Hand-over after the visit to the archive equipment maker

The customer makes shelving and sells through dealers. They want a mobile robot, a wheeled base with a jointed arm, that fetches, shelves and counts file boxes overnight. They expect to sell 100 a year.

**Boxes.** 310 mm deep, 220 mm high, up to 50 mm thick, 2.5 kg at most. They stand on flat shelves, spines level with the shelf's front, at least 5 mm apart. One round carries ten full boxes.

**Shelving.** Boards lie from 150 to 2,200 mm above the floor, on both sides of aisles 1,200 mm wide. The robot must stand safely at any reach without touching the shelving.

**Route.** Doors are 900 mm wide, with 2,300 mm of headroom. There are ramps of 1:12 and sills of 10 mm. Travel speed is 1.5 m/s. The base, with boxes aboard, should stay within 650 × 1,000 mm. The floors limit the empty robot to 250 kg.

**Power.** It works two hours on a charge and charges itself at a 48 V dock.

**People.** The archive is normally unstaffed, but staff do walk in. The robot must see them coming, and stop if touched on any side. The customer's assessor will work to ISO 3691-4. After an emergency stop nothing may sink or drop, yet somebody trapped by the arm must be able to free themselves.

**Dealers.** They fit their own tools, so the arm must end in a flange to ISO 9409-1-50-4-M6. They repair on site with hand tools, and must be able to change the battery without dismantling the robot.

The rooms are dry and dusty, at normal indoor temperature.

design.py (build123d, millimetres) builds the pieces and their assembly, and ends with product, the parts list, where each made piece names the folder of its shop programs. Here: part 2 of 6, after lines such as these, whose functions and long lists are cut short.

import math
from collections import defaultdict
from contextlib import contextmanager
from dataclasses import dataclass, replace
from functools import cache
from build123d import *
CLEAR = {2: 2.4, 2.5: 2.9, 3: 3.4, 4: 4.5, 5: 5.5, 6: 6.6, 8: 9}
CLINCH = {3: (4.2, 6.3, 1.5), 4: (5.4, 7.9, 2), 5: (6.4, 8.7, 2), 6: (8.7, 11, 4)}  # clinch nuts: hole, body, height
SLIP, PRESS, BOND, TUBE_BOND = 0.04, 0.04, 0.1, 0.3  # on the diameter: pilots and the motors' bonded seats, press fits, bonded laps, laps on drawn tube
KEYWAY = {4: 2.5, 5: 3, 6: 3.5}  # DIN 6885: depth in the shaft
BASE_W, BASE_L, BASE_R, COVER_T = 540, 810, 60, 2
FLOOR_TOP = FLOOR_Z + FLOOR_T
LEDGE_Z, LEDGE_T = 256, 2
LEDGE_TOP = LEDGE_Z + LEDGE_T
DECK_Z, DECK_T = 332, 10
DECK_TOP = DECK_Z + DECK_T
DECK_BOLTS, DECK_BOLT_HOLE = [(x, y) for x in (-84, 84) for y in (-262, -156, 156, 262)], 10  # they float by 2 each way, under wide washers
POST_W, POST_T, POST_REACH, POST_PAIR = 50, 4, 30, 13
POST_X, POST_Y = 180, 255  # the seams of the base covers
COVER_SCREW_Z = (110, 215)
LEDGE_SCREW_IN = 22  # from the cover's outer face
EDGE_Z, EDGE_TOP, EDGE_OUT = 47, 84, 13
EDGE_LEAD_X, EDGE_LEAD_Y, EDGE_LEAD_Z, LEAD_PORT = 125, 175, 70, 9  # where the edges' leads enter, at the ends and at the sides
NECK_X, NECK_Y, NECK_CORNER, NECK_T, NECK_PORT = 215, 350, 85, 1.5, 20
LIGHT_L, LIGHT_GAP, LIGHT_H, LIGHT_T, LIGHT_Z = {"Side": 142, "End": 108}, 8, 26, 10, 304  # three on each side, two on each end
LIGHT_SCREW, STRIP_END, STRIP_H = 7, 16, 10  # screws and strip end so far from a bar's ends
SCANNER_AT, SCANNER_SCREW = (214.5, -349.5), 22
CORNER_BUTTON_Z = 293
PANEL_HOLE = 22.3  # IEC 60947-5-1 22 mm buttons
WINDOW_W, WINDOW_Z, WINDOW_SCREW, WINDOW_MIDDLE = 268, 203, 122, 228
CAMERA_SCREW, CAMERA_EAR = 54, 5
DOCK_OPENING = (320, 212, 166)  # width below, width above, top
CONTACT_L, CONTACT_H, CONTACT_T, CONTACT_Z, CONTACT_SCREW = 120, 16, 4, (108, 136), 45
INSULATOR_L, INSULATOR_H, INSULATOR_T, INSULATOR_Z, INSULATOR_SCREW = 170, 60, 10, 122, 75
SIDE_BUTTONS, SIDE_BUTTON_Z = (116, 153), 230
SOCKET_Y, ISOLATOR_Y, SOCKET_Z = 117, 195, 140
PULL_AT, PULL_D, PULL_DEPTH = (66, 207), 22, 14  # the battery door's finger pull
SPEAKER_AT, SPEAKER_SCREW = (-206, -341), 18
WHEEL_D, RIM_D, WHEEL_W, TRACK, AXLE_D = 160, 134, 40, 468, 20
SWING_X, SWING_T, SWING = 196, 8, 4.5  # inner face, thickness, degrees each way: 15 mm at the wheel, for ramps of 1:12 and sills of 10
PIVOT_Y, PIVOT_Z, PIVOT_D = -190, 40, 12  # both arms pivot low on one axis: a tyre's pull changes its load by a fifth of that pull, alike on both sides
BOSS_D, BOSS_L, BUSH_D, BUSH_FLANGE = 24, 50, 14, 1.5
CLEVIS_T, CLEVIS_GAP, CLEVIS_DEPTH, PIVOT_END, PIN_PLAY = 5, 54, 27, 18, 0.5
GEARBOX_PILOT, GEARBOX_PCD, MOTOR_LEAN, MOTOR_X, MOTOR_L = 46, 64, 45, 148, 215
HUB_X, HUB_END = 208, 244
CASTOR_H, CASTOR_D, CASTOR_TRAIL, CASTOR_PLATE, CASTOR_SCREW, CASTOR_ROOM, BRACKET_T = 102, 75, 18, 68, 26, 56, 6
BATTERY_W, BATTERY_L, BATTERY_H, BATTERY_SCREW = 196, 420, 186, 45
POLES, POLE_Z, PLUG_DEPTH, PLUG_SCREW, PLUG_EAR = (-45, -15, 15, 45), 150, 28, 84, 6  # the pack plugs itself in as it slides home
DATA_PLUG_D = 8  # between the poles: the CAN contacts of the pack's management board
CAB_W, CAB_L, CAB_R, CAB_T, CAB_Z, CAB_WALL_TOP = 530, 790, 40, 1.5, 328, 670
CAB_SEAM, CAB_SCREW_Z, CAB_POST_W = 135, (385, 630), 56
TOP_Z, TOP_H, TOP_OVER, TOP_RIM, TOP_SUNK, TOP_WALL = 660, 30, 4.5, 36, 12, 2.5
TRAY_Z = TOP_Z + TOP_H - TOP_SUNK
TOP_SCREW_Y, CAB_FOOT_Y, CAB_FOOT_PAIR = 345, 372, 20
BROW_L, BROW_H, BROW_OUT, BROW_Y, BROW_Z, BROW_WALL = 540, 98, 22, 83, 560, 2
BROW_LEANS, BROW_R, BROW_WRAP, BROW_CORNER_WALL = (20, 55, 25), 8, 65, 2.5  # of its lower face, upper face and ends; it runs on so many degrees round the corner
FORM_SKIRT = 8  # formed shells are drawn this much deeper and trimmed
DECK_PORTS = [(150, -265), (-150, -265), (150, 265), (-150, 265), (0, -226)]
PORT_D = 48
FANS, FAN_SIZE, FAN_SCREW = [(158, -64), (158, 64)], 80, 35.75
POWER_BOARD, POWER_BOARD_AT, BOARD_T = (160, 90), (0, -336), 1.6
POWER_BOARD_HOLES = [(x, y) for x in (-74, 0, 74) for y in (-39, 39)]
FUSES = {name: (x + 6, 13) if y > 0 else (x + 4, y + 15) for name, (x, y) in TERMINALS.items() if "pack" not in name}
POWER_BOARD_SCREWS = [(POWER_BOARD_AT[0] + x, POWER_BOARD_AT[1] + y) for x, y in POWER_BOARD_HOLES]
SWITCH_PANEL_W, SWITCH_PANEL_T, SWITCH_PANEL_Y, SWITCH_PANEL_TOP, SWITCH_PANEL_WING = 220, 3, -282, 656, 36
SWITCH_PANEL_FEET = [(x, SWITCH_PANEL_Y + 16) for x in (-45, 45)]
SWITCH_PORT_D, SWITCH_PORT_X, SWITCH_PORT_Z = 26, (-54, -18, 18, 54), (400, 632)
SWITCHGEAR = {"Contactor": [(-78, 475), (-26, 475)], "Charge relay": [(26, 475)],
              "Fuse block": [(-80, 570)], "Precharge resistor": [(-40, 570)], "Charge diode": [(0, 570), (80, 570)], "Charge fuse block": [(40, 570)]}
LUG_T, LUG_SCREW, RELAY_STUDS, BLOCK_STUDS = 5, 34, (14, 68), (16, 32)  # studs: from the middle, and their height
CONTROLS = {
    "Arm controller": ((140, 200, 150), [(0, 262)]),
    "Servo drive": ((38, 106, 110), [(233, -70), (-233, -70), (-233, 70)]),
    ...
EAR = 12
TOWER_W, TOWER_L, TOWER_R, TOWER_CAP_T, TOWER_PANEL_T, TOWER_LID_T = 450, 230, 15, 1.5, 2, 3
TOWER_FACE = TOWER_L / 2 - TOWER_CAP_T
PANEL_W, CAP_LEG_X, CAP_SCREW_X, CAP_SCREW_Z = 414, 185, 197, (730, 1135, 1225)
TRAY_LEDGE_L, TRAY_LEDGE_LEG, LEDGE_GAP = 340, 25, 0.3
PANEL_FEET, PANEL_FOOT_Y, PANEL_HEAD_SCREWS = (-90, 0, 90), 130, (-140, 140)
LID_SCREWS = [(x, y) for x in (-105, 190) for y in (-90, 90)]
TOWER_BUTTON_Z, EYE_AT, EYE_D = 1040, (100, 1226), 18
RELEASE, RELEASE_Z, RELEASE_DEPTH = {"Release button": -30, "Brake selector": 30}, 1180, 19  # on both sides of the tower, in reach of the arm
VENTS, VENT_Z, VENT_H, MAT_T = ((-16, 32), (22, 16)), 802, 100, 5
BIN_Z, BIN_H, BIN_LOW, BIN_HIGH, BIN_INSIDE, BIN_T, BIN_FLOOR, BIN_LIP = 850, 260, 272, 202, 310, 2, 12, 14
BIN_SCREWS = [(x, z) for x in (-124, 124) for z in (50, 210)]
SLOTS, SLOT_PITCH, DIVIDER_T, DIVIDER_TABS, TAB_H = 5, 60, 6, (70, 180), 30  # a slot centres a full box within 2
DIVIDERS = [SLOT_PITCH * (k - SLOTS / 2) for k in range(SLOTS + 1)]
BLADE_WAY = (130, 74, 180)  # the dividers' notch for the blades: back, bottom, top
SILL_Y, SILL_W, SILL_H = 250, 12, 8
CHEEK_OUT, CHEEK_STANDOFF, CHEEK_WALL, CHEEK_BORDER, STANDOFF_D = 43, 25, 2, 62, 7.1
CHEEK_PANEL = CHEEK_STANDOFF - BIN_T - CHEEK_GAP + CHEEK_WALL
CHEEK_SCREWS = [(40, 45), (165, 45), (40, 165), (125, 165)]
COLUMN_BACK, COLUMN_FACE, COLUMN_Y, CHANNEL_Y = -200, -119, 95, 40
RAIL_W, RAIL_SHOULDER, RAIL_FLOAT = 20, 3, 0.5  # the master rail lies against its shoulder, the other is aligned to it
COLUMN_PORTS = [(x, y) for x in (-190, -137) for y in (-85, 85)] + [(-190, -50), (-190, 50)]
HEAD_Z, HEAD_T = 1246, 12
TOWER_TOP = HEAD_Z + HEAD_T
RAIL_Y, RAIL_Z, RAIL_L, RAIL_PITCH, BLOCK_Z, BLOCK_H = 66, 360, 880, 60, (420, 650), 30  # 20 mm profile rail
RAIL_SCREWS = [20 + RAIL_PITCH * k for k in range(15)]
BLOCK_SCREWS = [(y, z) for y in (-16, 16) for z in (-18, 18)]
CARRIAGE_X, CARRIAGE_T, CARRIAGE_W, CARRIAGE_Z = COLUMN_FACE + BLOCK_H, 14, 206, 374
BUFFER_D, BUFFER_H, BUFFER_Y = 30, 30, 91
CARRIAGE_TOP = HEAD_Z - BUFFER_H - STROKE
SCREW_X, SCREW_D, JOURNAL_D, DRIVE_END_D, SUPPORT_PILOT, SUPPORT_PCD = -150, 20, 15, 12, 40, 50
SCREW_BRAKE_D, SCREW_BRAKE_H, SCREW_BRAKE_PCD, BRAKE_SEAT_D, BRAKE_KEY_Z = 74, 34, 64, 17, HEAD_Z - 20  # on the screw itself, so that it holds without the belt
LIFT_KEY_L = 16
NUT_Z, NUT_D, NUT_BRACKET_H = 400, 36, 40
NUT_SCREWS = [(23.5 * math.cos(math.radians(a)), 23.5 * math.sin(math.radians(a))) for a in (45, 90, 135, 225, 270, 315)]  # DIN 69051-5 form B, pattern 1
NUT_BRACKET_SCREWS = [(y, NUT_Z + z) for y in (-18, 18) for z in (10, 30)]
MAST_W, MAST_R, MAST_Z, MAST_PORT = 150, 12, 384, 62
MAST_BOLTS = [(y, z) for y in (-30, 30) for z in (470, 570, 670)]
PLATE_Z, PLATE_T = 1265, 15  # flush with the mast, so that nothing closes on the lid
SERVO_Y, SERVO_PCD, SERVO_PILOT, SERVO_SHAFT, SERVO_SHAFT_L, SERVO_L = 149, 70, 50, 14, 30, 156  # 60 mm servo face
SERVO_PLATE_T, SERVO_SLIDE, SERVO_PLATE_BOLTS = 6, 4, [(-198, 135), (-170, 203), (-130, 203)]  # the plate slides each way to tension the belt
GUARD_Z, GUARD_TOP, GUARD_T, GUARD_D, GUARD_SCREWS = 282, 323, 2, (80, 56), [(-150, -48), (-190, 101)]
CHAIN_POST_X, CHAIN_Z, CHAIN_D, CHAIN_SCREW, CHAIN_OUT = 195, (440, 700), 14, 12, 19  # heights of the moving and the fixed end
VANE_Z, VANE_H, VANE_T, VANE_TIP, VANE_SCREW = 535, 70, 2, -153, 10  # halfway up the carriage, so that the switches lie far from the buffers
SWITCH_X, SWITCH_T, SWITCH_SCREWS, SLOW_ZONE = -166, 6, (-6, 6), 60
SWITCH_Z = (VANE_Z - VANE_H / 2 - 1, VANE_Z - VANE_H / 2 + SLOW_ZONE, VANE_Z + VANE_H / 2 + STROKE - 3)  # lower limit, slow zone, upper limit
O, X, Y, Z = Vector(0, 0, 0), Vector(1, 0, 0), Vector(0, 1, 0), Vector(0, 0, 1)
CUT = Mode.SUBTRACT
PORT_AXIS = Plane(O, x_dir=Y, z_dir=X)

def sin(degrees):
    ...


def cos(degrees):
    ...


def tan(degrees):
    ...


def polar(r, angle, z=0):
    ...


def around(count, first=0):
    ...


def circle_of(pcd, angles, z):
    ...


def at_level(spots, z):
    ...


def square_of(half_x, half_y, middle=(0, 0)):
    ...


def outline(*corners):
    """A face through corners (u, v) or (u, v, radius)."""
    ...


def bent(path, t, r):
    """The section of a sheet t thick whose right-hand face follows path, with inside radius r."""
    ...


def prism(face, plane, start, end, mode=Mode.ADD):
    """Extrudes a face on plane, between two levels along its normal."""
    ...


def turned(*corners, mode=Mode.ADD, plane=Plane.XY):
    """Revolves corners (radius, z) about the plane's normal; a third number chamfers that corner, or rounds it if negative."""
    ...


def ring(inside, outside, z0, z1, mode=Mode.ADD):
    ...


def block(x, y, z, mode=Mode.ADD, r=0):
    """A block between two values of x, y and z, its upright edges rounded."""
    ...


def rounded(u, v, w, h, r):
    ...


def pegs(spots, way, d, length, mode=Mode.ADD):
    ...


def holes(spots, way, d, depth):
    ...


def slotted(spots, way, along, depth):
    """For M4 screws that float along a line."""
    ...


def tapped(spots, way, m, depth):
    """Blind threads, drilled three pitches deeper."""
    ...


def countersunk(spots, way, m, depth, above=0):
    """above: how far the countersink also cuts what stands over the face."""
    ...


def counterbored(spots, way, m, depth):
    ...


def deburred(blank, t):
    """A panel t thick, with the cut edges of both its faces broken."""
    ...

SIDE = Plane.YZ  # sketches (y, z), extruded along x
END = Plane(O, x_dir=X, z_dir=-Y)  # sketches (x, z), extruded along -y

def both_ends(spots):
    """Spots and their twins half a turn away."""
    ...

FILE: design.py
@cache
def make_pivot_boss():
    with BuildPart() as boss:
        turned((BUSH_D / 2, 0, 0.5), (BOSS_D / 2, 0, 0.5), (BOSS_D / 2, BOSS_L, 0.5), (BUSH_D / 2, BOSS_L, 0.5))
    return boss.part


@cache
def make_pivot_bush():
    """z = 0 is under the flange."""
    with BuildPart() as bush:
        turned((PIVOT_D / 2, -12), ((BUSH_D + PRESS) / 2, -12, 0.4), ((BUSH_D + PRESS) / 2, 0), (10, 0), (10, BUSH_FLANGE), (PIVOT_D / 2, BUSH_FLANGE))
    return bush.part


@cache
def make_pivot_pin():
    r, grip = (PIVOT_D - SLIP) / 2, CLEVIS_GAP + 2 * CLEVIS_T + PIN_PLAY
    with BuildPart() as pin:
        turned((0, 3), (9, 3, 0.5), (9, 0), (r, 0), (r, -grip), (4.5, -grip), (4.5, -grip - 1.2), (r, -grip - 1.2), (r, -grip - 4.6, 1), (0, -grip - 4.6))
    return pin.part


MOTOR_WAY = Vector(0, -cos(MOTOR_LEAN), sin(MOTOR_LEAN))


@cache
def make_wheel_motor():
    """Servo, brake, encoder and right-angle gearbox; the origin lies on the axle, in the mounting face."""
    axis = Plane((MOTOR_X - SWING_X, 0, 0), x_dir=X, z_dir=MOTOR_WAY)
    with BuildPart() as motor:
        turned((0, -82), (35, -82, 4), (35, -14), (39, -14), (39, 0), (GEARBOX_PILOT / 2, 0), (GEARBOX_PILOT / 2, 6, 0.5), (0, 6), plane=PORT_AXIS)
        for size, r, start, end in ((60, 6, 0, 62), (56, 10, 62, 140), (60, 6, 140, 186), (52, 12, 186, MOTOR_L)):
            prism(rounded(0, 0, size, size, r), axis, start, end)
        turned((0, -40), (16, -40), (16, -8), (13, -8), (13, 7), (0, 7), plane=PORT_AXIS, mode=CUT)
        holes([(0, p.X, p.Y) for p in circle_of(GEARBOX_PCD, around(4, 45), 0)], -X, 6, 14)
    return motor.part


@cache
def make_wheel_shaft():
    hub, end = HUB_X - SWING_X, HUB_END - SWING_X - 0.5
    with BuildPart() as shaft:
        turned((0, -39.9), (15.97, -39.9), (15.97, -8.1), (12.97, -8.1), (12.97, hub), ((AXLE_D - 0.02) / 2, hub), ((AXLE_D - 0.02) / 2, end, 1), (0, end), plane=PORT_AXIS)
        prism(rounded(hub + 17, 0, 25, 6, 3), Plane.XY, 6.5, 11, CUT)
        holes([X * end], -X, 8, 19)
    return shaft.part


@cache
def make_key(w, length):
    """DIN 6885 A, along x."""
    with BuildPart() as key:
        prism(rounded(0, 0, length, w, w / 2), Plane.XY, 0, w)
    return key.part


def key_seat(d, w, z):
    """The floor of a keyway on the -x side of an upright shaft."""
    return Plane((KEYWAY[w] - d / 2, 0, z), Z, -X)


def cut_keyway(d, w, z):
    prism(rounded(0, 0, LIFT_KEY_L, w, w / 2), key_seat(d, w, z), 0, w, CUT)


def cut_hub_keyway(d, w, levels):
    block((KEYWAY[w] - d / 2 - w - 0.3, 0), (-w / 2, w / 2), levels, CUT)


@cache
def make_wheel_hub():
    """The origin lies in the middle of the tread."""
    w, a, b = WHEEL_W / 2, HUB_X - TRACK / 2, HUB_END - TRACK / 2
    with BuildPart() as centre:
        turned((AXLE_D / 2, a), (20, a, 1), (20, -6), (60, -6), (62, -w), (RIM_D / 2, -w), (RIM_D / 2, w), (62, w), (60, 4), (20, 4), (20, b, 1), (AXLE_D / 2, b), plane=PORT_AXIS)
        block((a, b), (-3, 3), (0, 12.8), CUT)
    return centre.part


@cache
def make_wheel():
    """The tread, cast onto the hub."""
    w, r = WHEEL_W / 2, WHEEL_D / 2
    with BuildPart() as tread:
        turned((RIM_D / 2, -w), (r, -w, -5), (r, w, -5), (RIM_D / 2, w), plane=PORT_AXIS)
    return tread.part


@cache
def make_castor_plate():
    with BuildPart() as plate:
        prism(rounded(0, 0, CASTOR_PLATE, CASTOR_PLATE, 8), Plane.XY, CASTOR_H - 4, CASTOR_H)
        ring(0, 60, CASTOR_H - 12, CASTOR_H - 4)
        ring(0, 46, CASTOR_H - 9, CASTOR_H - 3, CUT)
        ring(0, 36, CASTOR_H - 12, CASTOR_H - 9, CUT)
        holes(at_level(square_of(CASTOR_SCREW, CASTOR_SCREW), CASTOR_H), -Z, CLEAR[6], 4)
    return plate.part


@cache
def make_castor_fork():
    axle, top = CASTOR_D / 2, CASTOR_H - 12.5
    with BuildPart() as fork:
        turned((0, top - 4), (30, top - 4), (30, top), (17.95, top), (17.95, top + 3.55), (22.95, top + 3.55), (22.95, top + 9.45), (0, top + 9.45))
        for x in (-18, 15):
            prism(outline((-20, top - 2), (20, top - 2), (CASTOR_TRAIL + 14, axle - 10, 8), (CASTOR_TRAIL - 10, axle - 10, 8)), SIDE, x, x + 3)
        pegs([(-20, CASTOR_TRAIL, axle)], X, 10, 40)
    return fork.part


@cache
def make_castor_wheel():
    r = CASTOR_D / 2
    with BuildPart() as wheel:
        turned((5.03, -14.9), (11, -14.9), (11, -8), (r - 9, -8), (r - 9, -13), (r, -13, -4), (r, 13, -4), (r - 9, 13), (r - 9, 8), (11, 8), (11, 14.9), (5.03, 14.9), plane=PORT_AXIS)
    return wheel.part


@cache
def make_battery():
    """y = 0 is its rear face, with the terminals."""
    x = BATTERY_W / 2
    with BuildPart() as battery:
        block((-x, x), (0, BATTERY_L), (0, BATTERY_H), r=6)
        block((-60, 60), (BATTERY_L - 1, BATTERY_L + 24), (0, LUG_T), r=1)
        holes([(s * BATTERY_SCREW, BATTERY_L + 12, 0) for s in (-1, 1)], Z, CLEAR[5], LUG_T)
        prism(outline((-35, BATTERY_L), (-35, BATTERY_L + 30, 10), (35, BATTERY_L + 30, 10), (35, BATTERY_L), (27, BATTERY_L), (27, BATTERY_L + 22, 3), (-27, BATTERY_L + 22, 3), (-27, BATTERY_L)), Plane.XY, 120, 134)
        pegs([(x, 0, POLE_Z) for x in POLES], -Y, 16, 14)
        pegs([Z * POLE_Z], -Y, DATA_PLUG_D, 14)
    return battery.part


@cache
def make_battery_socket():
    """y = 0 lies on the bulkhead; its contacts float, and find the pack's poles."""
    with BuildPart() as socket:
        prism(rounded(0, 0, 132, 28, 6), END, -2, PLUG_DEPTH)
        prism(rounded(0, 0, 2 * PLUG_SCREW + 14, 20, 5), END, 0, PLUG_EAR)
        holes([(x, 2, 0) for x in POLES], -Y, 16.2, 12)
        holes([Y * 2], -Y, DATA_PLUG_D + 0.2, 12)
        holes([(s * PLUG_SCREW, 0, 0) for s in (-1, 1)], -Y, CLEAR[4], PLUG_EAR)
    return socket.part


@cache
def make_contactor():
    with BuildPart() as contactor:
        prism(rounded(0, 0, 82, 30, 8), Plane.XY, 0, LUG_T)
        turned((0, 0), (25, 0), (25, 56, 2), (0, 56))
        pegs([(s * RELAY_STUDS[0], 0, 56) for s in (-1, 1)], Z, 10, RELAY_STUDS[1] - 56)
        holes([(s * LUG_SCREW, 0, 0) for s in (-1, 1)], Z, CLEAR[5], LUG_T)
    return contactor.part


@cache
def make_fuse_holder():
    """A block with two studs: fuses, a resistor or a diode."""
    with BuildPart() as holder:
        prism(rounded(0, 0, 82, 30, 8), Plane.XY, 0, LUG_T)
        block((-26, 26), (-13, 13), (0, 24), r=3)
        pegs([(s * BLOCK_STUDS[0], 0, 24) for s in (-1, 1)], Z, 10, BLOCK_STUDS[1] - 24)
        holes([(s * LUG_SCREW, 0, 0) for s in (-1, 1)], Z, CLEAR[5], LUG_T)
    return holder.part


# ---------------------------------------------------------------- base covers

COVER_Z = FLOOR_TOP + 1
SEAM_GAP = 0.5


def edge_section(x, y):
    """The length of safety edge between two values of x and of y. Each cover carries its own, and takes it along when it comes off."""
    def frame_of(out):
        return rounded(0, 0, BASE_W + 2 * out, BASE_L + 2 * out, BASE_R + out)

    with BuildPart() as edge:
        prism(frame_of(EDGE_OUT), Plane.XY, EDGE_Z, EDGE_TOP)
        fillet(edge.edges().filter_by(Axis.Z, reverse=True), 9)
        prism(frame_of(BOND), Plane.XY, EDGE_Z, EDGE_TOP, CUT)
        block(x, y, (0, LEDGE_Z), Mode.INTERSECT)
    return edge.part


def lead_nipple(at, way):
    """The moulded outlet that takes an edge's lead through its cover."""
    turned((0, -1), (LEAD_PORT / 2 - 0.3, -1), (LEAD_PORT / 2 - 0.3, 5, 0.5), (0, 5), plane=Plane(at, z_dir=way))


@cache
def make_rear_edge():
    return edge_section((-BASE_W, BASE_W), (-BASE_L, -POST_Y - SEAM_GAP))


@cache
def make_right_edge():
    with BuildPart() as edge:
        add(edge_section((POST_X - 3, BASE_W), (SEAM_GAP - POST_Y, BASE_L)))
        lead_nipple((BASE_W / 2, EDGE_LEAD_Y, EDGE_LEAD_Z), -X)
    return edge.part


@cache
def make_left_edge():
    with BuildPart() as edge:
        add(mirror(make_right_edge(), Plane.YZ, mode=Mode.PRIVATE))
    return edge.part


@cache
def make_door_edge():
    with BuildPart() as edge:
        add(edge_section((4 - POST_X, POST_X - 4), (0, BASE_L)))
        lead_nipple((EDGE_LEAD_X, BASE_L / 2, EDGE_LEAD_Z), -Y)
    return edge.part


def rear_cover_blank():
    x, y, (low, high, top) = BASE_W / 2, BASE_L / 2, DOCK_OPENING
    corner = Plane((BASE_R - x, BASE_R - y, 0))
    with BuildPart() as cover:
        prism(bent([(-x, -POST_Y - SEAM_GAP), (-x, -y), (x, -y), (x, -POST_Y - SEAM_GAP)], COVER_T, BASE_R - COVER_T), Plane.XY, COVER_Z, LEDGE_Z)
        prism(outline((-low / 2, COVER_Z - 1), (low / 2, COVER_Z - 1), (low / 2, EDGE_TOP - 6), (high / 2, top, 12), (-high / 2, top, 12), (-low / 2, EDGE_TOP - 6)), END, y - COVER_T, y, CUT)
        prism(rounded(0, WINDOW_Z + 40, WINDOW_W + 2, 82, 7), END, y - COVER_T, y, CUT)
        for k in range(6):  # the speaker's slots
            for angle in (218, 235, 252):
                prism(outline((0, 0), tuple(polar(90, angle))[:2], tuple(polar(90, angle + 14))[:2]), corner, 184 + 9 * k, 188.5 + 9 * k, CUT)
        slotted([(s * (POST_X + POST_PAIR), -y, z) for s in (-1, 1) for z in COVER_SCREW_Z], Y, X, COVER_T)
        slotted([(-x, -POST_Y - POST_PAIR, z) for z in COVER_SCREW_Z], X, Y, BASE_W)
    return cover.part


@cache
def make_rear_cover():
    return deburred(rear_cover_blank(), COVER_T)


def side_cover_blank(controls):
    x, y = BASE_W / 2, BASE_L / 2
    with BuildPart() as cover:
        prism(bent([(x, -POST_Y + SEAM_GAP), (x, y), (POST_X + 4, y)], COVER_T, BASE_R - COVER_T), Plane.XY, COVER_Z, LEDGE_Z)
        prism(rounded(-82, 242, 208, 12, 6), SIDE, x - COVER_T, x, CUT)
        for k in range(6):  # air inlet
            prism(rounded(-154, 145 + 9 * k, 96, 5, 2.5), SIDE, x - COVER_T, x, CUT)
        slotted([(x, s * (POST_Y - POST_PAIR), z) for s in (-1, 1) for z in COVER_SCREW_Z], -X, Y, COVER_T)
        slotted([(POST_X + POST_PAIR, y, z) for z in COVER_SCREW_Z], -Y, X, COVER_T)
        holes([(x, EDGE_LEAD_Y, EDGE_LEAD_Z)], -X, LEAD_PORT, COVER_T)
        if controls:
            holes([(x, v, SIDE_BUTTON_Z) for v in SIDE_BUTTONS] + [(x, v, SOCKET_Z) for v in (SOCKET_Y, ISOLATOR_Y)], -X, PANEL_HOLE, COVER_T)
        else:
            mirror(about=Plane.YZ, mode=Mode.REPLACE)
    return cover.part


@cache
def make_right_cover():
    return deburred(side_cover_blank(True), COVER_T)


@cache
def make_left_cover():
    return deburred(side_cover_blank(False), COVER_T)


def battery_door_blank():
    x = POST_X - 4
    with BuildPart() as door:
        prism(outline((-x, COVER_Z, 3), (-76, COVER_Z), (-42, 122, 8), (42, 122, 8), (76, COVER_Z), (x, COVER_Z, 3), (x, LEDGE_Z, 3), (-x, LEDGE_Z, 3)), END, -COVER_T, 0)
        slotted([(s * (POST_X - POST_PAIR), 0, z) for s in (-1, 1) for z in COVER_SCREW_Z], Y, X, COVER_T)
        holes([(EDGE_LEAD_X, 0, EDGE_LEAD_Z)], Y, LEAD_PORT, COVER_T)
        holes([(PULL_AT[0], 0, PULL_AT[1])], Y, PULL_D + 0.3, COVER_T)
    return door.part


@cache
def make_battery_door():
    return deburred(battery_door_blank(), COVER_T)


@cache
def make_door_pull():
    """A cup with a lip for a finger; z = 0 lies on the door."""
    r = PULL_D / 2
    with BuildPart() as pull:
        turned((0, -PULL_DEPTH), (r, -PULL_DEPTH, 0.5), (r, 0), (r + 4, 0), (r + 4, 1.5, 0.8), (r - 2.5, 1.5, 0.5), (r - 2.5, -0.5), (r - 1, -0.5), (r - 1, 1 - PULL_DEPTH), (0, 1 - PULL_DEPTH))
    return pull.part


@cache
def make_kick_plate():
    """The dark trapezoid behind the battery door, bonded to it."""
    with BuildPart() as plate:
        prism(outline((-92, COVER_Z + 2, 3), (92, COVER_Z + 2, 3), (52, 136, 8), (-52, 136, 8)), END, 0, COVER_T)
    return plate.part


def neck_path(inset=0):
    x, y, c = NECK_X - inset, NECK_Y - inset, NECK_CORNER - 0.6 * inset
    return [(x - c, -y), (x, c - y), (x, y - c), (x - c, y)]


LEDGE_SCREWS = square_of(BASE_W / 2 - LEDGE_SCREW_IN, POST_Y) + square_of(POST_X, BASE_L / 2 - LEDGE_SCREW_IN)
WING_MIDDLE = Vector(NECK_X - NECK_CORNER / 2, NECK_Y - NECK_CORNER / 2, 0)


def diagonal_pair(middle, half, way):
    return [(middle[0] + s * half * cos(way), middle[1] + s * half * sin(way)) for s in (-1, 1)]


SCANNER_SCREWS = diagonal_pair(SCANNER_AT, SCANNER_SCREW, 45)
SPEAKER_SCREWS = diagonal_pair(SPEAKER_AT, SPEAKER_SCREW, -45)


def ledge_blank():
    with BuildPart() as ledge:
        prism(rounded(0, 0, BASE_W, BASE_L, BASE_R), Plane.XY, 0, LEDGE_T)
        prism(outline(*[(x, y, 6) for x, y in both_ends(neck_path(10))]), Plane.XY, 0, LEDGE_T, CUT)
        for spots, along in ((LEDGE_SCREWS[:4], X), (LEDGE_SCREWS[4:], Y)):
            slotted(at_level(spots, 0), Z, along, LEDGE_T)
        holes(at_level(both_ends(SCANNER_SCREWS) + SPEAKER_SCREWS, 0), Z, CLEAR[4], LEDGE_T)
    return ledge.part


@cache
def make_ledge():
    return deburred(ledge_blank(), LEDGE_T)


# The light bars on one half of the neck, anticlockwise: kind, middle, and the way that each faces
END_LIGHT_X = (LIGHT_L["End"] + LIGHT_GAP) / 2
LIGHTS = [("End", Vector(END_LIGHT_X, -NECK_Y, LIGHT_Z), -Y), *[("Side", Vector(NECK_X, k * (LIGHT_L["Side"] + LIGHT_GAP), LIGHT_Z), X) for k in (-1, 0, 1)], ("End", Vector(END_LIGHT_X, NECK_Y, LIGHT_Z), Y)]


def light_screws(kind):
    return [s * (LIGHT_L[kind] / 2 - LIGHT_SCREW) for s in (-1, 1)]


@cache
def make_neck():
    """One half of the recessed band."""
    with BuildPart() as neck:
        prism(bent([(0, -NECK_Y), *neck_path(), (0, NECK_Y)], NECK_T, 2), Plane.XY, LEDGE_TOP, DECK_Z - 1)
        for kind, middle, way in LIGHTS:
            prism(rounded(0, 0, LIGHT_L[kind] - 2 * STRIP_END + 6, STRIP_H + 4, 2), Plane(middle, Z.cross(way), way), -NECK_T, 0, CUT)
            holes([middle + Z.cross(way) * u for u in light_screws(kind)], -way, CLINCH[3][0], NECK_T)
        holes([WING_MIDDLE + Z * CORNER_BUTTON_Z], -polar(1, 45), PANEL_HOLE, NECK_T)
        holes([(WING_MIDDLE.X, -WING_MIDDLE.Y, CORNER_BUTTON_Z)], -polar(1, -45), NECK_PORT, NECK_T)
    return neck.part


def light_bar(kind):
    with BuildPart() as bar:
        prism(rounded(0, 0, LIGHT_L[kind], LIGHT_H, 6), Plane.XY, 0, LIGHT_T)
        holes([(u, 0, 0) for u in light_screws(kind)], Z, CLEAR[3], LIGHT_T)
    return bar.part


def make_light_bar():
    return light_bar("Side")


def make_end_light_bar():
    return light_bar("End")


@cache
def make_led_strip(kind):
    with BuildPart() as strip:
        prism(rounded(0, 0, LIGHT_L[kind] - 2 * STRIP_END, STRIP_H, 0), Plane.XY, -3, 0)
    return strip.part


@cache
def make_scanner():
    """Its plug points along +y."""
    with BuildPart() as scanner:
        prism(rounded(0, 0, 80, 80, 22), Plane.XY, 0, 14)
        turned((0, 14), (33, 14), (37, 34), (40, 34), (40, 66, 3), (0, 66))
        pegs([(0, 30, CORNER_BUTTON_Z - LEDGE_TOP)], Y, 13, 20)
        holes([(s * SCANNER_SCREW, 0, 0) for s in (-1, 1)], Z, 4, 9)
    return scanner.part


@cache
def make_speaker():
    with BuildPart() as speaker:
        block((-28, 28), (-16, 16), (-66, 0), r=4)
        holes([(0, -16, -40)], Y, 44, 3)
        holes([(s * SPEAKER_SCREW, 0, 0) for s in (-1, 1)], -Z, 4, 9)
    return speaker.part


@cache
def make_window():
    with BuildPart() as window:
        prism(outline((-WINDOW_W / 2, WINDOW_Z, 6), (WINDOW_W / 2, WINDOW_Z, 6), (WINDOW_W / 2, LEDGE_Z - 1, 2), (-WINDOW_W / 2, LEDGE_Z - 1, 2)), END, 0, INSULATOR_T)
        holes([(s * WINDOW_SCREW, 0, WINDOW_MIDDLE) for s in (-1, 1)], -Y, CLEAR[3], INSULATOR_T)
    return window.part


@cache
def make_depth_camera():
    """y = 0 is its face."""
    with BuildPart() as camera:
        prism(rounded(0, 0, 90, 25, 12), END, -25, 0)
        prism(rounded(0, 0, 118, 12, 5), END, -CAMERA_EAR, 0)
        holes([(x, 0, 0) for x in (-25, -5, 25)], Y, 11, 1)
        holes([(s * CAMERA_SCREW, 0, 0) for s in (-1, 1)], Y, CLEAR[3], CAMERA_EAR)
    return camera.part


@cache
def make_insulator():
    with BuildPart() as insulator:
        prism(rounded(0, INSULATOR_Z, INSULATOR_L, INSULATOR_H, 6), END, 0, INSULATOR_T)
        countersunk([(s * INSULATOR_SCREW, -INSULATOR_T, INSULATOR_Z) for s in (-1, 1)], Y, 4, INSULATOR_T)
        holes([(s * CONTACT_SCREW, 0, z) for s in (-1, 1) for z in CONTACT_Z], -Y, 4, INSULATOR_T)
        holes([(0, 0, z) for z in CONTACT_Z], -Y, 10, INSULATOR_T)
    return insulator.part


@cache
def make_contact():
    with BuildPart() as contact:
        prism(rounded(0, 0, CONTACT_L, CONTACT_H, 3), END, 0, CONTACT_T)
        countersunk([(s * CONTACT_SCREW, -CONTACT_T, 0) for s in (-1, 1)], Y, 4, CONTACT_T)
    return contact.part


# ---------------------------------------------------------------- deck and cabinet

CAB_FEET = [(sx * CAB_SEAM + x, sy * CAB_FOOT_Y) for sx in (-1, 1) for sy in (-1, 1) for x in (-CAB_FOOT_PAIR, CAB_FOOT_PAIR)]
SUPPORT_SCREWS = [(SCREW_X + p.X, p.Y) for p in circle_of(SUPPORT_PCD, around(4, 45), 0)]
SERVO_SCREWS = [(SCREW_X + p.X, SERVO_Y + p.Y) for p in circle_of(SERVO_PCD, around(4, 45), 0)]
BUFFERS = [(CARRIAGE_X + CARRIAGE_T / 2, s * BUFFER_Y) for s in (-1, 1)]
FAN_SCREWS = [(x + s * FAN_SCREW, y + s * FAN_SCREW) for x, y in FANS for s in (-1, 1)]
CHAIN_POST_SCREWS = [(CHAIN_POST_X - 21, y) for y in (-11, 11)]


def ear_spots(name):
    """Where the screws of a boxed control go, about its middle."""
    w, length, _ = CONTROLS[name][0]
    return [(x, s * (length + EAR) / 2) for s in (-1, 1) for x in ((-w / 2 + 15, w / 2 - 15) if w > 100 else (0,))]


@cache
def make_deck():
    taps = {3: POWER_BOARD_SCREWS,
            4: FAN_SCREWS + GUARD_SCREWS + [(x + u, y + v) for name, (_, spots) in CONTROLS.items() for x, y in spots for u, v in ear_spots(name)],
            5: CAB_FEET + SWITCH_PANEL_FEET + SUPPORT_SCREWS + CHAIN_POST_SCREWS + both_ends([(x, PANEL_FOOT_Y) for x in PANEL_FEET]),
            8: BUFFERS}
    with BuildPart() as deck:
        prism(rounded(0, 0, CAB_W - 6, CAB_L - 6, CAB_R - 3), Plane.XY, 0, DECK_T)
        prism(rounded(20, 0, 130, 150, 25), Plane.XY, 0, DECK_T, CUT)
        prism(rounded(0, 255, 100, 120, 25), Plane.XY, 0, DECK_T, CUT)
        holes(at_level(DECK_PORTS, 0), Z, PORT_D, DECK_T)
        holes(at_level(FANS, 0), Z, FAN_SIZE - 6, DECK_T)
        holes([(SCREW_X, 0, 0)], Z, SUPPORT_PILOT, DECK_T)
        prism(rounded(SCREW_X, SERVO_Y, 66, 62 + 2 * SERVO_SLIDE, 5), Plane.XY, 0, DECK_T, CUT)
        for x, y in SERVO_PLATE_BOLTS:
            prism(rounded(x, y, DECK_T, DECK_T + 2 * SERVO_SLIDE, DECK_T / 2), Plane.XY, 0, DECK_T, CUT)
        holes(at_level(COLUMN_PORTS, 0), Z, CLEAR[8], DECK_T)
        holes(at_level(DECK_BOLTS, 0), Z, DECK_BOLT_HOLE, DECK_T)
        for m, spots in taps.items():
            holes(at_level(spots, 0), Z, m, DECK_T)
    return deck.part


@cache
def make_control(name):
    """A boxed control with its ears, cooling fins and a raised top."""
    w, length, h = CONTROLS[name][0]
    with BuildPart() as unit:
        block((-w / 2, w / 2), (-length / 2 - EAR, length / 2 + EAR), (0, 2), r=3)
        block((-w / 2, w / 2), (-length / 2, length / 2), (0, h - 6), r=2)
        block((-w / 2 + 6, w / 2 - 6), (-length / 2 + 5, length / 2 - 5), (0, h), r=1)
        for z in range(12, h - 18, 12):
            block((w / 2 - 5, w / 2), (-length / 2, length / 2), (z, z + 6), CUT)
        holes(at_level(ear_spots(name), 0), Z, CLEAR[4], 2)
    return unit.part


@cache
def make_fan():
    with BuildPart() as fan:
        prism(rounded(0, 0, FAN_SIZE, FAN_SIZE, 4), Plane.XY, 0, 25)
        ring(32, FAN_SIZE - 4, 0, 25, CUT)
        for angle in around(4, 45):
            pegs([polar(14, angle, 2.5)], polar(1, angle), 4, 26)
        holes(at_level(square_of(FAN_SCREW, FAN_SCREW), 0), Z, CLEAR[4], 25)
    return fan.part


@cache
def make_power_board():
    with BuildPart() as board:
        prism(rounded(0, 0, *POWER_BOARD, 3), Plane.XY, 0, BOARD_T)
        holes(at_level(POWER_BOARD_HOLES, 0), Z, 3.2, BOARD_T)
        holes(at_level(FUSES.values(), 0), Z, 2.4, BOARD_T)  # the fuse holders' pegs
    return board.part


SWITCHGEAR_SCREWS = [(x, z + s * LUG_SCREW) for spots in SWITCHGEAR.values() for x, z in spots for s in (-1, 1)]
SWITCH_PORTS = [(x, 0, z) for z in SWITCH_PORT_Z for x in SWITCH_PORT_X]


@cache
def make_switch_panel():
    """y = 0 is its face, z the height above the floor; its two wings stand on the deck beside its foot."""
    x, t, foot = SWITCH_PANEL_W / 2, SWITCH_PANEL_T, 66
    with BuildPart() as panel:
        prism(bent([(-x, SWITCH_PANEL_WING), (-x, 0), (x, 0), (x, SWITCH_PANEL_WING)], t, t), Plane.XY, DECK_TOP, SWITCH_PANEL_TOP)
        block((-foot - 4, foot + 4), (0, t), (DECK_TOP, DECK_TOP + 10), CUT)
        prism(bent([(0, DECK_TOP + 12), (0, DECK_TOP), (26, DECK_TOP)], t, t), SIDE, -foot, foot)
        holes([(u, v - SWITCH_PANEL_Y, DECK_TOP) for u, v in SWITCH_PANEL_FEET], Z, CLEAR[5], t)
        holes(SWITCH_PORTS, Y, SWITCH_PORT_D, t)
        holes([(u, 0, z) for u, z in SWITCHGEAR_SCREWS], Y, 5, t)
    return panel.part


@cache
def make_cabinet_post():
    """y = 0 is the face that the panels lie on; the narrow tongue carries the cabinet's top."""
    face, h = CAB_L / 2 - CAB_T, TRAY_Z - TOP_WALL - DECK_TOP
    with BuildPart() as post:
        prism(bent([(-32, 0), (0, 0), (0, h - 14)], POST_T, POST_T), SIDE, -CAB_POST_W / 2, CAB_POST_W / 2)
        prism(bent([(0, h - 20), (0, h), (TOP_SCREW_Y - face - 10, h)], POST_T, POST_T), SIDE, -14, 14)
        holes([(s * CAB_FOOT_PAIR, CAB_FOOT_Y - face, 0) for s in (-1, 1)], Z, CLEAR[5], POST_T)
        holes([(s * POST_PAIR, 0, z - DECK_TOP) for s in (-1, 1) for z in CAB_SCREW_Z], -Y, 4, POST_T)
        holes([(0, TOP_SCREW_Y - face, h)], -Z, 4, POST_T)
    return post.part


def cabinet_side_blank():
    x, y, seam = CAB_W / 2, CAB_L / 2, CAB_SEAM + SEAM_GAP
    with BuildPart() as side:
        prism(bent([(seam, -y), (x, -y), (x, y), (seam, y)], CAB_T, CAB_R - CAB_T), Plane.XY, CAB_Z, CAB_WALL_TOP)
        holes([(CAB_SEAM + POST_PAIR, -y, z) for z in CAB_SCREW_Z], Y, CLEAR[4], CAB_L)
    return side.part


@cache
def make_cabinet_side():
    return deburred(cabinet_side_blank(), CAB_T)


def cabinet_door_blank():
    with BuildPart() as door:
        prism(rounded(0, (CAB_Z + CAB_WALL_TOP) / 2, 2 * (CAB_SEAM - SEAM_GAP), CAB_WALL_TOP - CAB_Z, 2), END, -CAB_T, 0)
        holes([(s * (CAB_SEAM - POST_PAIR), 0, z) for s in (-1, 1) for z in CAB_SCREW_Z], Y, CLEAR[4], CAB_T)
    return door.part


@cache
def make_cabinet_door():
    return deburred(cabinet_door_blank(), CAB_T)

def drafted(corners, z0, z1, draft, mode=Mode.ADD):
    """A prism on corners (x, y, radius) given at z = 0, anticlockwise, whose walls lean in by draft."""
    def at(z):
        inset, points = z * tan(draft), [Vector(*c[:2]) for c in corners]
        ways = [(q - p).normalized() for p, q in zip(points, points[1:] + points[:1])]
        return [tuple(p + (Z.cross(a) + Z.cross(b)) * (inset / (1 + a.dot(b))))[:2] + (c[2] - inset,) for p, a, b, c in zip(points, ways[-1:] + ways, ways, corners)]

    extrude(Plane.XY.offset(z0) * outline(*at(z0)), z1 - z0, taper=draft, mode=mode)


def oblong(w, length, r):
    return [(-w / 2, -length / 2, r), (w / 2, -length / 2, r), (w / 2, length / 2, r), (-w / 2, length / 2, r)]


def edges_at(part, z):
    return part.edges().filter_by(lambda e: abs(e.bounding_box().min.Z - z) < 0.01 and abs(e.bounding_box().max.Z - z) < 0.01)


def formed(skin, wall):
    """The shell between a skin and the same skin one wall further in, trimmed at z = 0."""
    add(skin(0))
    add(skin(wall), mode=CUT)
    split(bisect_by=Plane.XY)


@cache
def cabinet_top_skin(t):
    """The cabinet's top as a solid, t under its outer face."""
    w, length, r, floor = CAB_W + 2 * TOP_OVER, CAB_L + 2 * TOP_OVER, CAB_R + TOP_OVER, TOP_H - TOP_SUNK
    slope = TOP_RIM + floor * tan(30) - t / cos(30)
    with BuildPart() as skin:
        drafted(oblong(w - 2 * t, length - 2 * t, r - t), -FORM_SKIRT, TOP_H - t, 3)
        drafted(oblong(w - 2 * slope, length - 2 * slope, 14 + t / cos(30)), floor - t, TOP_H, -30, CUT)
        fillet(edges_at(skin, floor - t), 4 + t)
        fillet(edges_at(skin, TOP_H - t), 8 - t)
    return skin.part


@cache
def make_cabinet_top():
    with BuildPart() as top:
        formed(cabinet_top_skin, TOP_WALL)
        prism(rounded(0, 0, TOWER_W + 2, TOWER_L + 2, TOWER_R + 1), Plane.XY, 0, TOP_H, CUT)
        holes(at_level(square_of(CAB_SEAM, TOP_SCREW_Y), 0), Z, 5, TOP_H)
    return top.part


@cache
def brow_skin(t):
    """x along the cabinet, y up, z out; its upper face is a long slope."""
    def section(half, lean_low, lean_high):
        low, high = -half + t / cos(lean_low), half - t / cos(lean_high)
        return outline((low - FORM_SKIRT * tan(lean_low), -FORM_SKIRT), (high + FORM_SKIRT * tan(lean_high), -FORM_SKIRT),
                       (high - (BROW_OUT - t) * tan(lean_high), BROW_OUT - t), (low + (BROW_OUT - t) * tan(lean_low), BROW_OUT - t))

    with BuildPart() as skin:
        prism(section(BROW_H / 2, *BROW_LEANS[:2]), SIDE, -BROW_L, BROW_L)
        prism(section(BROW_L / 2, BROW_LEANS[2], BROW_LEANS[2]), END, -BROW_H, BROW_H, Mode.INTERSECT)
        fillet([e for e in skin.edges() if e.bounding_box().max.Z > 0], BROW_R - t)
    return skin.part


@cache
def make_brow():
    with BuildPart() as brow:
        formed(brow_skin, BROW_WALL)
    return brow.part


@cache
def make_right_brow_corner():
    """Carries the brow round the cabinet's corner, on whose axis the origin lies; its tail butts on the brow's end."""
    r, (below, above, end) = CAB_R + BOND, BROW_LEANS
    with BuildPart() as corner:
        for t, mode in ((0, Mode.ADD), (BROW_CORNER_WALL, CUT)):
            low, high, out = -BROW_H / 2 + t / cos(below), BROW_H / 2 - t / cos(above), BROW_OUT - t
            section = Plane.XZ * outline((r, low), (r + out, low + out * tan(below), BROW_R - t), (r + out, high - out * tan(above), BROW_R - t), (r, high))
            revolve(section, Axis.Z, BROW_WRAP - math.degrees(t / r), mode=mode)
            extrude(section, BROW_OUT, dir=-Y, mode=mode)
        split(bisect_by=Plane((r, BROW_Y + BROW_L / 2 + SEAM_GAP - (CAB_L / 2 - CAB_R), 0), z_dir=polar(1, 90 - end)))
    return corner.part


@cache
def make_left_brow_corner():
    with BuildPart() as corner:
        add(make_right_brow_corner())
        mirror(about=Plane.YZ, mode=Mode.REPLACE)
    return corner.part


# ---------------------------------------------------------------- tower and bins

BIN_BOLTS = [(x, BIN_Z + z) for x, z in BIN_SCREWS]


def tower_panel(eye):
    """The +y panel; it stands on the deck and carries a bin."""
    inner = TOWER_FACE - TOWER_PANEL_T
    with BuildPart() as panel:
        prism(outline((-PANEL_W / 2, DECK_TOP + 30, 3), (-110, DECK_TOP + 30, 3), (-110, DECK_TOP + 10), (110, DECK_TOP + 10), (110, DECK_TOP + 30, 3), (PANEL_W / 2, DECK_TOP + 30, 3),
                      (PANEL_W / 2, TOWER_TOP, 2), (-PANEL_W / 2, TOWER_TOP, 2)), END, -TOWER_FACE, -inner)
        prism(bent([(inner, DECK_TOP + 12), (inner, DECK_TOP), (PANEL_FOOT_Y + 10, DECK_TOP)], TOWER_PANEL_T, 2), SIDE, -110, 110)
        for x in (-95, 95):
            prism(rounded(x, 530, 150, 220, 30), END, -TOWER_FACE, -inner, CUT)
        holes([(x, PANEL_FOOT_Y, DECK_TOP) for x in PANEL_FEET], Z, CLEAR[5], TOWER_PANEL_T)
        holes([(s * CAP_SCREW_X, inner, z) for s in (-1, 1) for z in CAP_SCREW_Z], Y, CLINCH[4][0], TOWER_PANEL_T)
        holes([(x, inner, HEAD_Z + HEAD_T / 2 - 1) for x in PANEL_HEAD_SCREWS], Y, CLEAR[4], TOWER_PANEL_T)
        holes([(x, inner, z) for x, z in BIN_BOLTS], Y, CLINCH[5][0], TOWER_PANEL_T)
        if eye:
            holes([(EYE_AT[0], inner, EYE_AT[1])], Y, EYE_D + 0.4, TOWER_PANEL_T)
    return panel.part


@cache
def make_tower_front():
    return tower_panel(True)


@cache
def make_tower_rear():
    return tower_panel(False)


@cache
def make_tray_ledge():
    """An angle, spot welded to a tower panel, on which the middle of the cabinet's top rests."""
    with BuildPart() as angle:
        prism(bent([(TRAY_LEDGE_LEG, 0), (0, 0), (0, -TRAY_LEDGE_LEG)], TOWER_PANEL_T, 2), SIDE, -TRAY_LEDGE_L / 2, TRAY_LEDGE_L / 2)
    return angle.part


def tower_cap_blank(button):
    x, y = TOWER_W / 2, TOWER_L / 2
    with BuildPart() as cap:
        prism(bent([(CAP_LEG_X, -y), (x, -y), (x, y), (CAP_LEG_X, y)], TOWER_CAP_T, TOWER_R - TOWER_CAP_T), Plane.XY, TRAY_Z - 6, TOWER_TOP)
        holes([(CAP_SCREW_X, -y, z) for z in CAP_SCREW_Z], Y, CLEAR[4], TOWER_L)
        for v, w in VENTS:
            prism(rounded(v, VENT_Z, w, VENT_H, 5), SIDE, x - TOWER_CAP_T, x, CUT)
        holes([(x, -v, RELEASE_Z) for v in RELEASE.values()], -X, PANEL_HOLE, TOWER_CAP_T)
        if button:
            holes([(x, 0, TOWER_BUTTON_Z)], -X, PANEL_HOLE, TOWER_CAP_T)
    return cap.part


@cache
def make_tower_right():
    return deburred(tower_cap_blank(True), TOWER_CAP_T)


@cache
def make_tower_left():
    return deburred(tower_cap_blank(False), TOWER_CAP_T)


@cache
def make_vent_mat():
    with BuildPart() as mat:
        prism(rounded(0, VENT_Z, 90, VENT_H + 24, 6), SIDE, -MAT_T, 0)
    return mat.part


def tower_lid_blank():
    with BuildPart() as lid:
        prism(rounded(0, 0, TOWER_W, TOWER_L, TOWER_R), Plane.XY, 0, TOWER_LID_T)
        prism(rounded(0, 0, MAST_W + 4, MAST_W + 4, MAST_R + 2), Plane.XY, 0, TOWER_LID_T, CUT)
        holes(at_level(LID_SCREWS, 0), Z, CLEAR[4], TOWER_LID_T)
    return lid.part


@cache
def make_tower_lid():
    return deburred(tower_lid_blank(), TOWER_LID_T)


BIN_LEAN = math.degrees(math.atan((BIN_LOW - BIN_HIGH) / BIN_H))


def bin_front(z):
    """How far a bin stands out at this height."""
    return BIN_LOW - z * tan(BIN_LEAN)


def bin_tray_blank():
    """Floor and side walls; y = 0 is the tower's face."""
    x, under = BIN_INSIDE / 2 + BIN_T, BIN_FLOOR - BIN_T
    front = bin_front(BIN_FLOOR) - 8
    with BuildPart() as tray:
        prism(bent([(-x, BIN_H), (-x, under), (x, under), (x, BIN_H)], BIN_T, BIN_T), END, -front, 0)
        prism(outline((0, 0), (front, 0), (front, 40), (bin_front(BIN_H - 1) - 2, BIN_H - 1, 16), (0, BIN_H - 1)), SIDE, -x, x, Mode.INTERSECT)
        prism(bent([(front + 7, 0), (front + 7, BIN_FLOOR), (front - 4, BIN_FLOOR)], BIN_T, BIN_T), SIDE, -x + 6, x - 6)
        holes([(-x, y, z) for y, z in CHEEK_SCREWS], X, STANDOFF_D, 2 * x)
    return tray.part


@cache
def make_bin_tray():
    return deburred(bin_tray_blank(), BIN_T)


def bin_hood_blank():
    """Back, roof and lip."""
    corner = bin_front(BIN_H) - 1
    with BuildPart() as hood:
        prism(bent([(corner + BIN_LIP * tan(BIN_LEAN), BIN_H - BIN_LIP), (corner, BIN_H), (0, BIN_H), (0, BIN_FLOOR + BIN_T)], BIN_T, 6), SIDE, -BIN_INSIDE / 2, BIN_INSIDE / 2)
        holes([(x, 0, z) for x, z in BIN_SCREWS], Y, CLEAR[5], BIN_T)
        for x in DIVIDERS:
            for z in DIVIDER_TABS:
                prism(rounded(x, z, DIVIDER_T + 0.3, TAB_H + 1.4, 0.5), END, -BIN_T, 0, CUT)
    return hood.part


@cache
def make_bin_hood():
    return deburred(bin_hood_blank(), BIN_T)


@cache
def make_divider():
    """Its legs guide a box above and below; the blades pass between them, in the 10 mm gap from box to box."""
    top, (back, low, high) = BIN_H - BIN_LIP - 3, BLADE_WAY
    tabs = [c for z in DIVIDER_TABS[::-1] for c in ((BIN_T, z + TAB_H / 2), (0.2, z + TAB_H / 2), (0.2, z - TAB_H / 2), (BIN_T, z - TAB_H / 2))]
    with BuildPart() as divider:
        prism(outline((BIN_T, BIN_FLOOR), (SILL_Y - 2, BIN_FLOOR, 3), (bin_front(low) - 20, low, 20), (back, low, 20), (back, high, 20), (bin_front(high) - 14, high, 12),
                      (bin_front(top) - 24, top, 20), (BIN_T, top), *tabs), SIDE, -DIVIDER_T / 2, DIVIDER_T / 2)
    return divider.part


@cache
def make_sill():
    """A rubber strip under the boxes' outer ends: it grips them, and leans them in against the bin's back."""
    with BuildPart() as sill:
        prism(rounded(0, SILL_W / 2, SLOTS * SLOT_PITCH, SILL_W, 2), Plane.XY, 0, SILL_H)
    return sill.part


@cache
def cheek_skin(t):
    """x from the tower outward, y up, z away from the bin; a raised border runs along the top and the front."""
    def corners(low, inset, r_top, r_low):
        return [(2 + t if low else -60, t if low else -60, 10 - t), (bin_front(t if low else -60) - inset / cos(BIN_LEAN), t if low else -60, r_low),
                (bin_front(BIN_H - inset) - inset / cos(BIN_LEAN), BIN_H - inset, r_top), (2 + t if low else -60, BIN_H - inset, 10 - t)]

    step, lean = CHEEK_PANEL, 30
    with BuildPart() as skin:
        drafted(corners(True, t, 20 - t, 20 - t), -FORM_SKIRT, CHEEK_OUT - t, 3)
        drafted(corners(False, CHEEK_BORDER + step * tan(lean) - t / cos(lean), 4 + t / cos(lean), 10), step - t, CHEEK_OUT, -lean, CUT)
        fillet([e for e in edges_at(skin, step - t) if min(e.center().X, e.center().Y) > 12], 4 + t)
        fillet([e for e in skin.edges() if e.bounding_box().min.Z > step - t - 0.1 and sharp(e, skin.part)], 7 - t)
    return skin.part


def sharp(edge, part):
    a, b = (face.normal_at(edge @ 0.5) for face in part.faces() if any(edge.is_same(e) for e in face.edges()))
    return a.get_angle(b) > 5


@cache
def make_right_cheek():
    with BuildPart() as cheek:
        formed(cheek_skin, CHEEK_WALL)
        holes(at_level(CHEEK_SCREWS, 0), Z, 5, CHEEK_OUT)
    return cheek.part


@cache
def make_left_cheek():
    with BuildPart() as cheek:
        add(mirror(make_right_cheek(), Plane.YZ, mode=Mode.PRIVATE))
    return cheek.part


# ---------------------------------------------------------------- lift

COLUMN_H, MAST_H = HEAD_Z - DECK_TOP, PLATE_Z - MAST_Z
PORT_DEPTH = 24
SCREW_BRAKE_SCREWS = [(SCREW_X + p.X, p.Y) for p in circle_of(SCREW_BRAKE_PCD, around(3), 0)]
BRAKE_LEAD_Z = HEAD_Z - SCREW_BRAKE_H / 2
RAIL_SEATS = [(CHANNEL_Y - 1, RAIL_Y + RAIL_W / 2), (-RAIL_Y - RAIL_W / 2 - RAIL_FLOAT, 1 - CHANNEL_Y)]
CARRIAGE_SCREWS = {5: [(s * RAIL_Y + y, level + z) for s in (-1, 1) for level in BLOCK_Z for y, z in BLOCK_SCREWS], 6: NUT_BRACKET_SCREWS}


def column_section():
    """An extruded U of two hollow legs; the screw runs between them."""
    a, b, y, c, nose = COLUMN_BACK, COLUMN_FACE, COLUMN_Y, CHANNEL_Y, COLUMN_FACE + RAIL_SHOULDER
    with BuildSketch() as section:
        add(outline((a, -y, 4), (nose, -y, 2), (nose, -c, 2), (a + 5, -c, 4), (a + 5, c, 4), (nose, c, 2), (nose, y, 2), (a, y, 4)))
        for s in (-1, 1):
            add(outline(*[(u, s * v, 3) for u, v in ((a + 5, c + 19), (a + 19, c + 19), (a + 19, c + 4), (b - 10, c + 4), (b - 10, y - 19), (b - 26, y - 19), (b - 26, y - 4), (a + 19, y - 4), (a + 19, y - 19), (a + 5, y - 19))]), mode=CUT)
        with Locations(*COLUMN_PORTS):
            Circle(3.4, mode=CUT)
    return section.face()


@cache
def make_column():
    with BuildPart() as column:
        prism(column_section(), Plane.XY, 0, COLUMN_H)
        for seat in RAIL_SEATS:
            block((COLUMN_FACE, COLUMN_FACE + RAIL_SHOULDER), seat, (0, COLUMN_H), CUT)
        holes([(COLUMN_BACK, 0, BRAKE_LEAD_Z - DECK_TOP)], X, LEAD_PORT, 5)
        holes(at_level(COLUMN_PORTS, 0), Z, 8, PORT_DEPTH)
        holes(at_level(COLUMN_PORTS, COLUMN_H), -Z, 8, PORT_DEPTH)
        holes([(COLUMN_FACE, s * RAIL_Y, RAIL_Z + z - DECK_TOP) for s in (-1, 1) for z in RAIL_SCREWS], -X, 5, 10)
        holes([(SWITCH_X + x, -COLUMN_Y, z - DECK_TOP) for z in SWITCH_Z for x in SWITCH_SCREWS], Y, 3, 4)
    return column.part


def mast_section():
    h, p = MAST_W / 2, MAST_W / 2 - 22
    with BuildSketch() as section:
        RectangleRounded(MAST_W, MAST_W, MAST_R)
        add(outline(*[(u, v, 3) for u, v in ((6 - h, -p), (-p, -p), (-p, 4 - h), (p, 4 - h), (p, -p), (h - 4, -p), (h - 4, p), (p, p), (p, h - 4), (-p, h - 4), (-p, p), (6 - h, p))]), mode=CUT)
        with Locations(*square_of(MAST_PORT, MAST_PORT)):
            Circle(3.4, mode=CUT)
    return section.face()


@cache
def make_mast():
    with BuildPart() as mast:
        prism(mast_section(), Plane.XY, 0, MAST_H)
        holes(at_level(square_of(MAST_PORT, MAST_PORT), MAST_H), -Z, 8, PORT_DEPTH)
        holes([(-MAST_W / 2, y, z - MAST_Z) for y, z in MAST_BOLTS], X, CLEAR[8], 6)
        holes([(MAST_W / 2, y, z - MAST_Z) for y, z in MAST_BOLTS], -X, 16, 4)  # for the driver
        holes([(MAST_W / 2, y, CHAIN_Z[0] - MAST_Z - 10) for y in (-CHAIN_SCREW, CHAIN_SCREW)], -X, 4, 4)
    return mast.part


@cache
def make_carriage():
    """x = 0 lies on the blocks."""
    with BuildPart() as carriage:
        prism(rounded(0, (CARRIAGE_Z + CARRIAGE_TOP) / 2, CARRIAGE_W, CARRIAGE_TOP - CARRIAGE_Z, 4), SIDE, 0, CARRIAGE_T)
        for z in (520, 620):
            prism(rounded(0, z, 64, 56, 14), SIDE, 0, CARRIAGE_T, CUT)
        for m, spots in CARRIAGE_SCREWS.items():
            counterbored([(CARRIAGE_T, y, z) for y, z in spots], -X, m, CARRIAGE_T)
        holes([(0, y, z) for y, z in MAST_BOLTS], X, 8, CARRIAGE_T)
        tapped([(CARRIAGE_T / 2, -CARRIAGE_W / 2, VANE_Z + s * VANE_SCREW) for s in (-1, 1)], Y, 4, 10)
    return carriage.part


@cache
def make_switch_vane():
    """y = 0 lies on the carriage's edge; it passes 2 mm over the switches."""
    tip, root, h = VANE_TIP - CARRIAGE_X, VANE_SCREW + 8, VANE_H / 2
    with BuildPart() as vane:
        prism(outline((CARRIAGE_T, -root, 3), (CARRIAGE_T, root, 3), (tip + 20, h, 10), (tip, h, 2), (tip, -h, 2), (tip + 20, -h, 10)), END, 0, VANE_T)
        holes([(CARRIAGE_T / 2, 0, s * VANE_SCREW) for s in (-1, 1)], -Y, CLEAR[4], VANE_T)
    return vane.part


@cache
def make_nut_bracket():
    """The origin lies on the screw's axis, in the face for the nut's flange."""
    reach = CARRIAGE_X - SCREW_X
    with BuildPart() as bracket:
        prism(outline((-26, -30, 6), (reach, -30), (reach, 30), (-26, 30, 6)), Plane.XY, 0, NUT_BRACKET_H)
        turned((0, 0), (NUT_D / 2 + 0.5, 0), (NUT_D / 2, 0.5), (NUT_D / 2, NUT_BRACKET_H), (0, NUT_BRACKET_H), mode=CUT)
        tapped(at_level(NUT_SCREWS, 0), Z, 6, 14)
        tapped([(reach, y, z - NUT_Z) for y, z in NUT_BRACKET_SCREWS], -X, 6, 14)
    return bracket.part
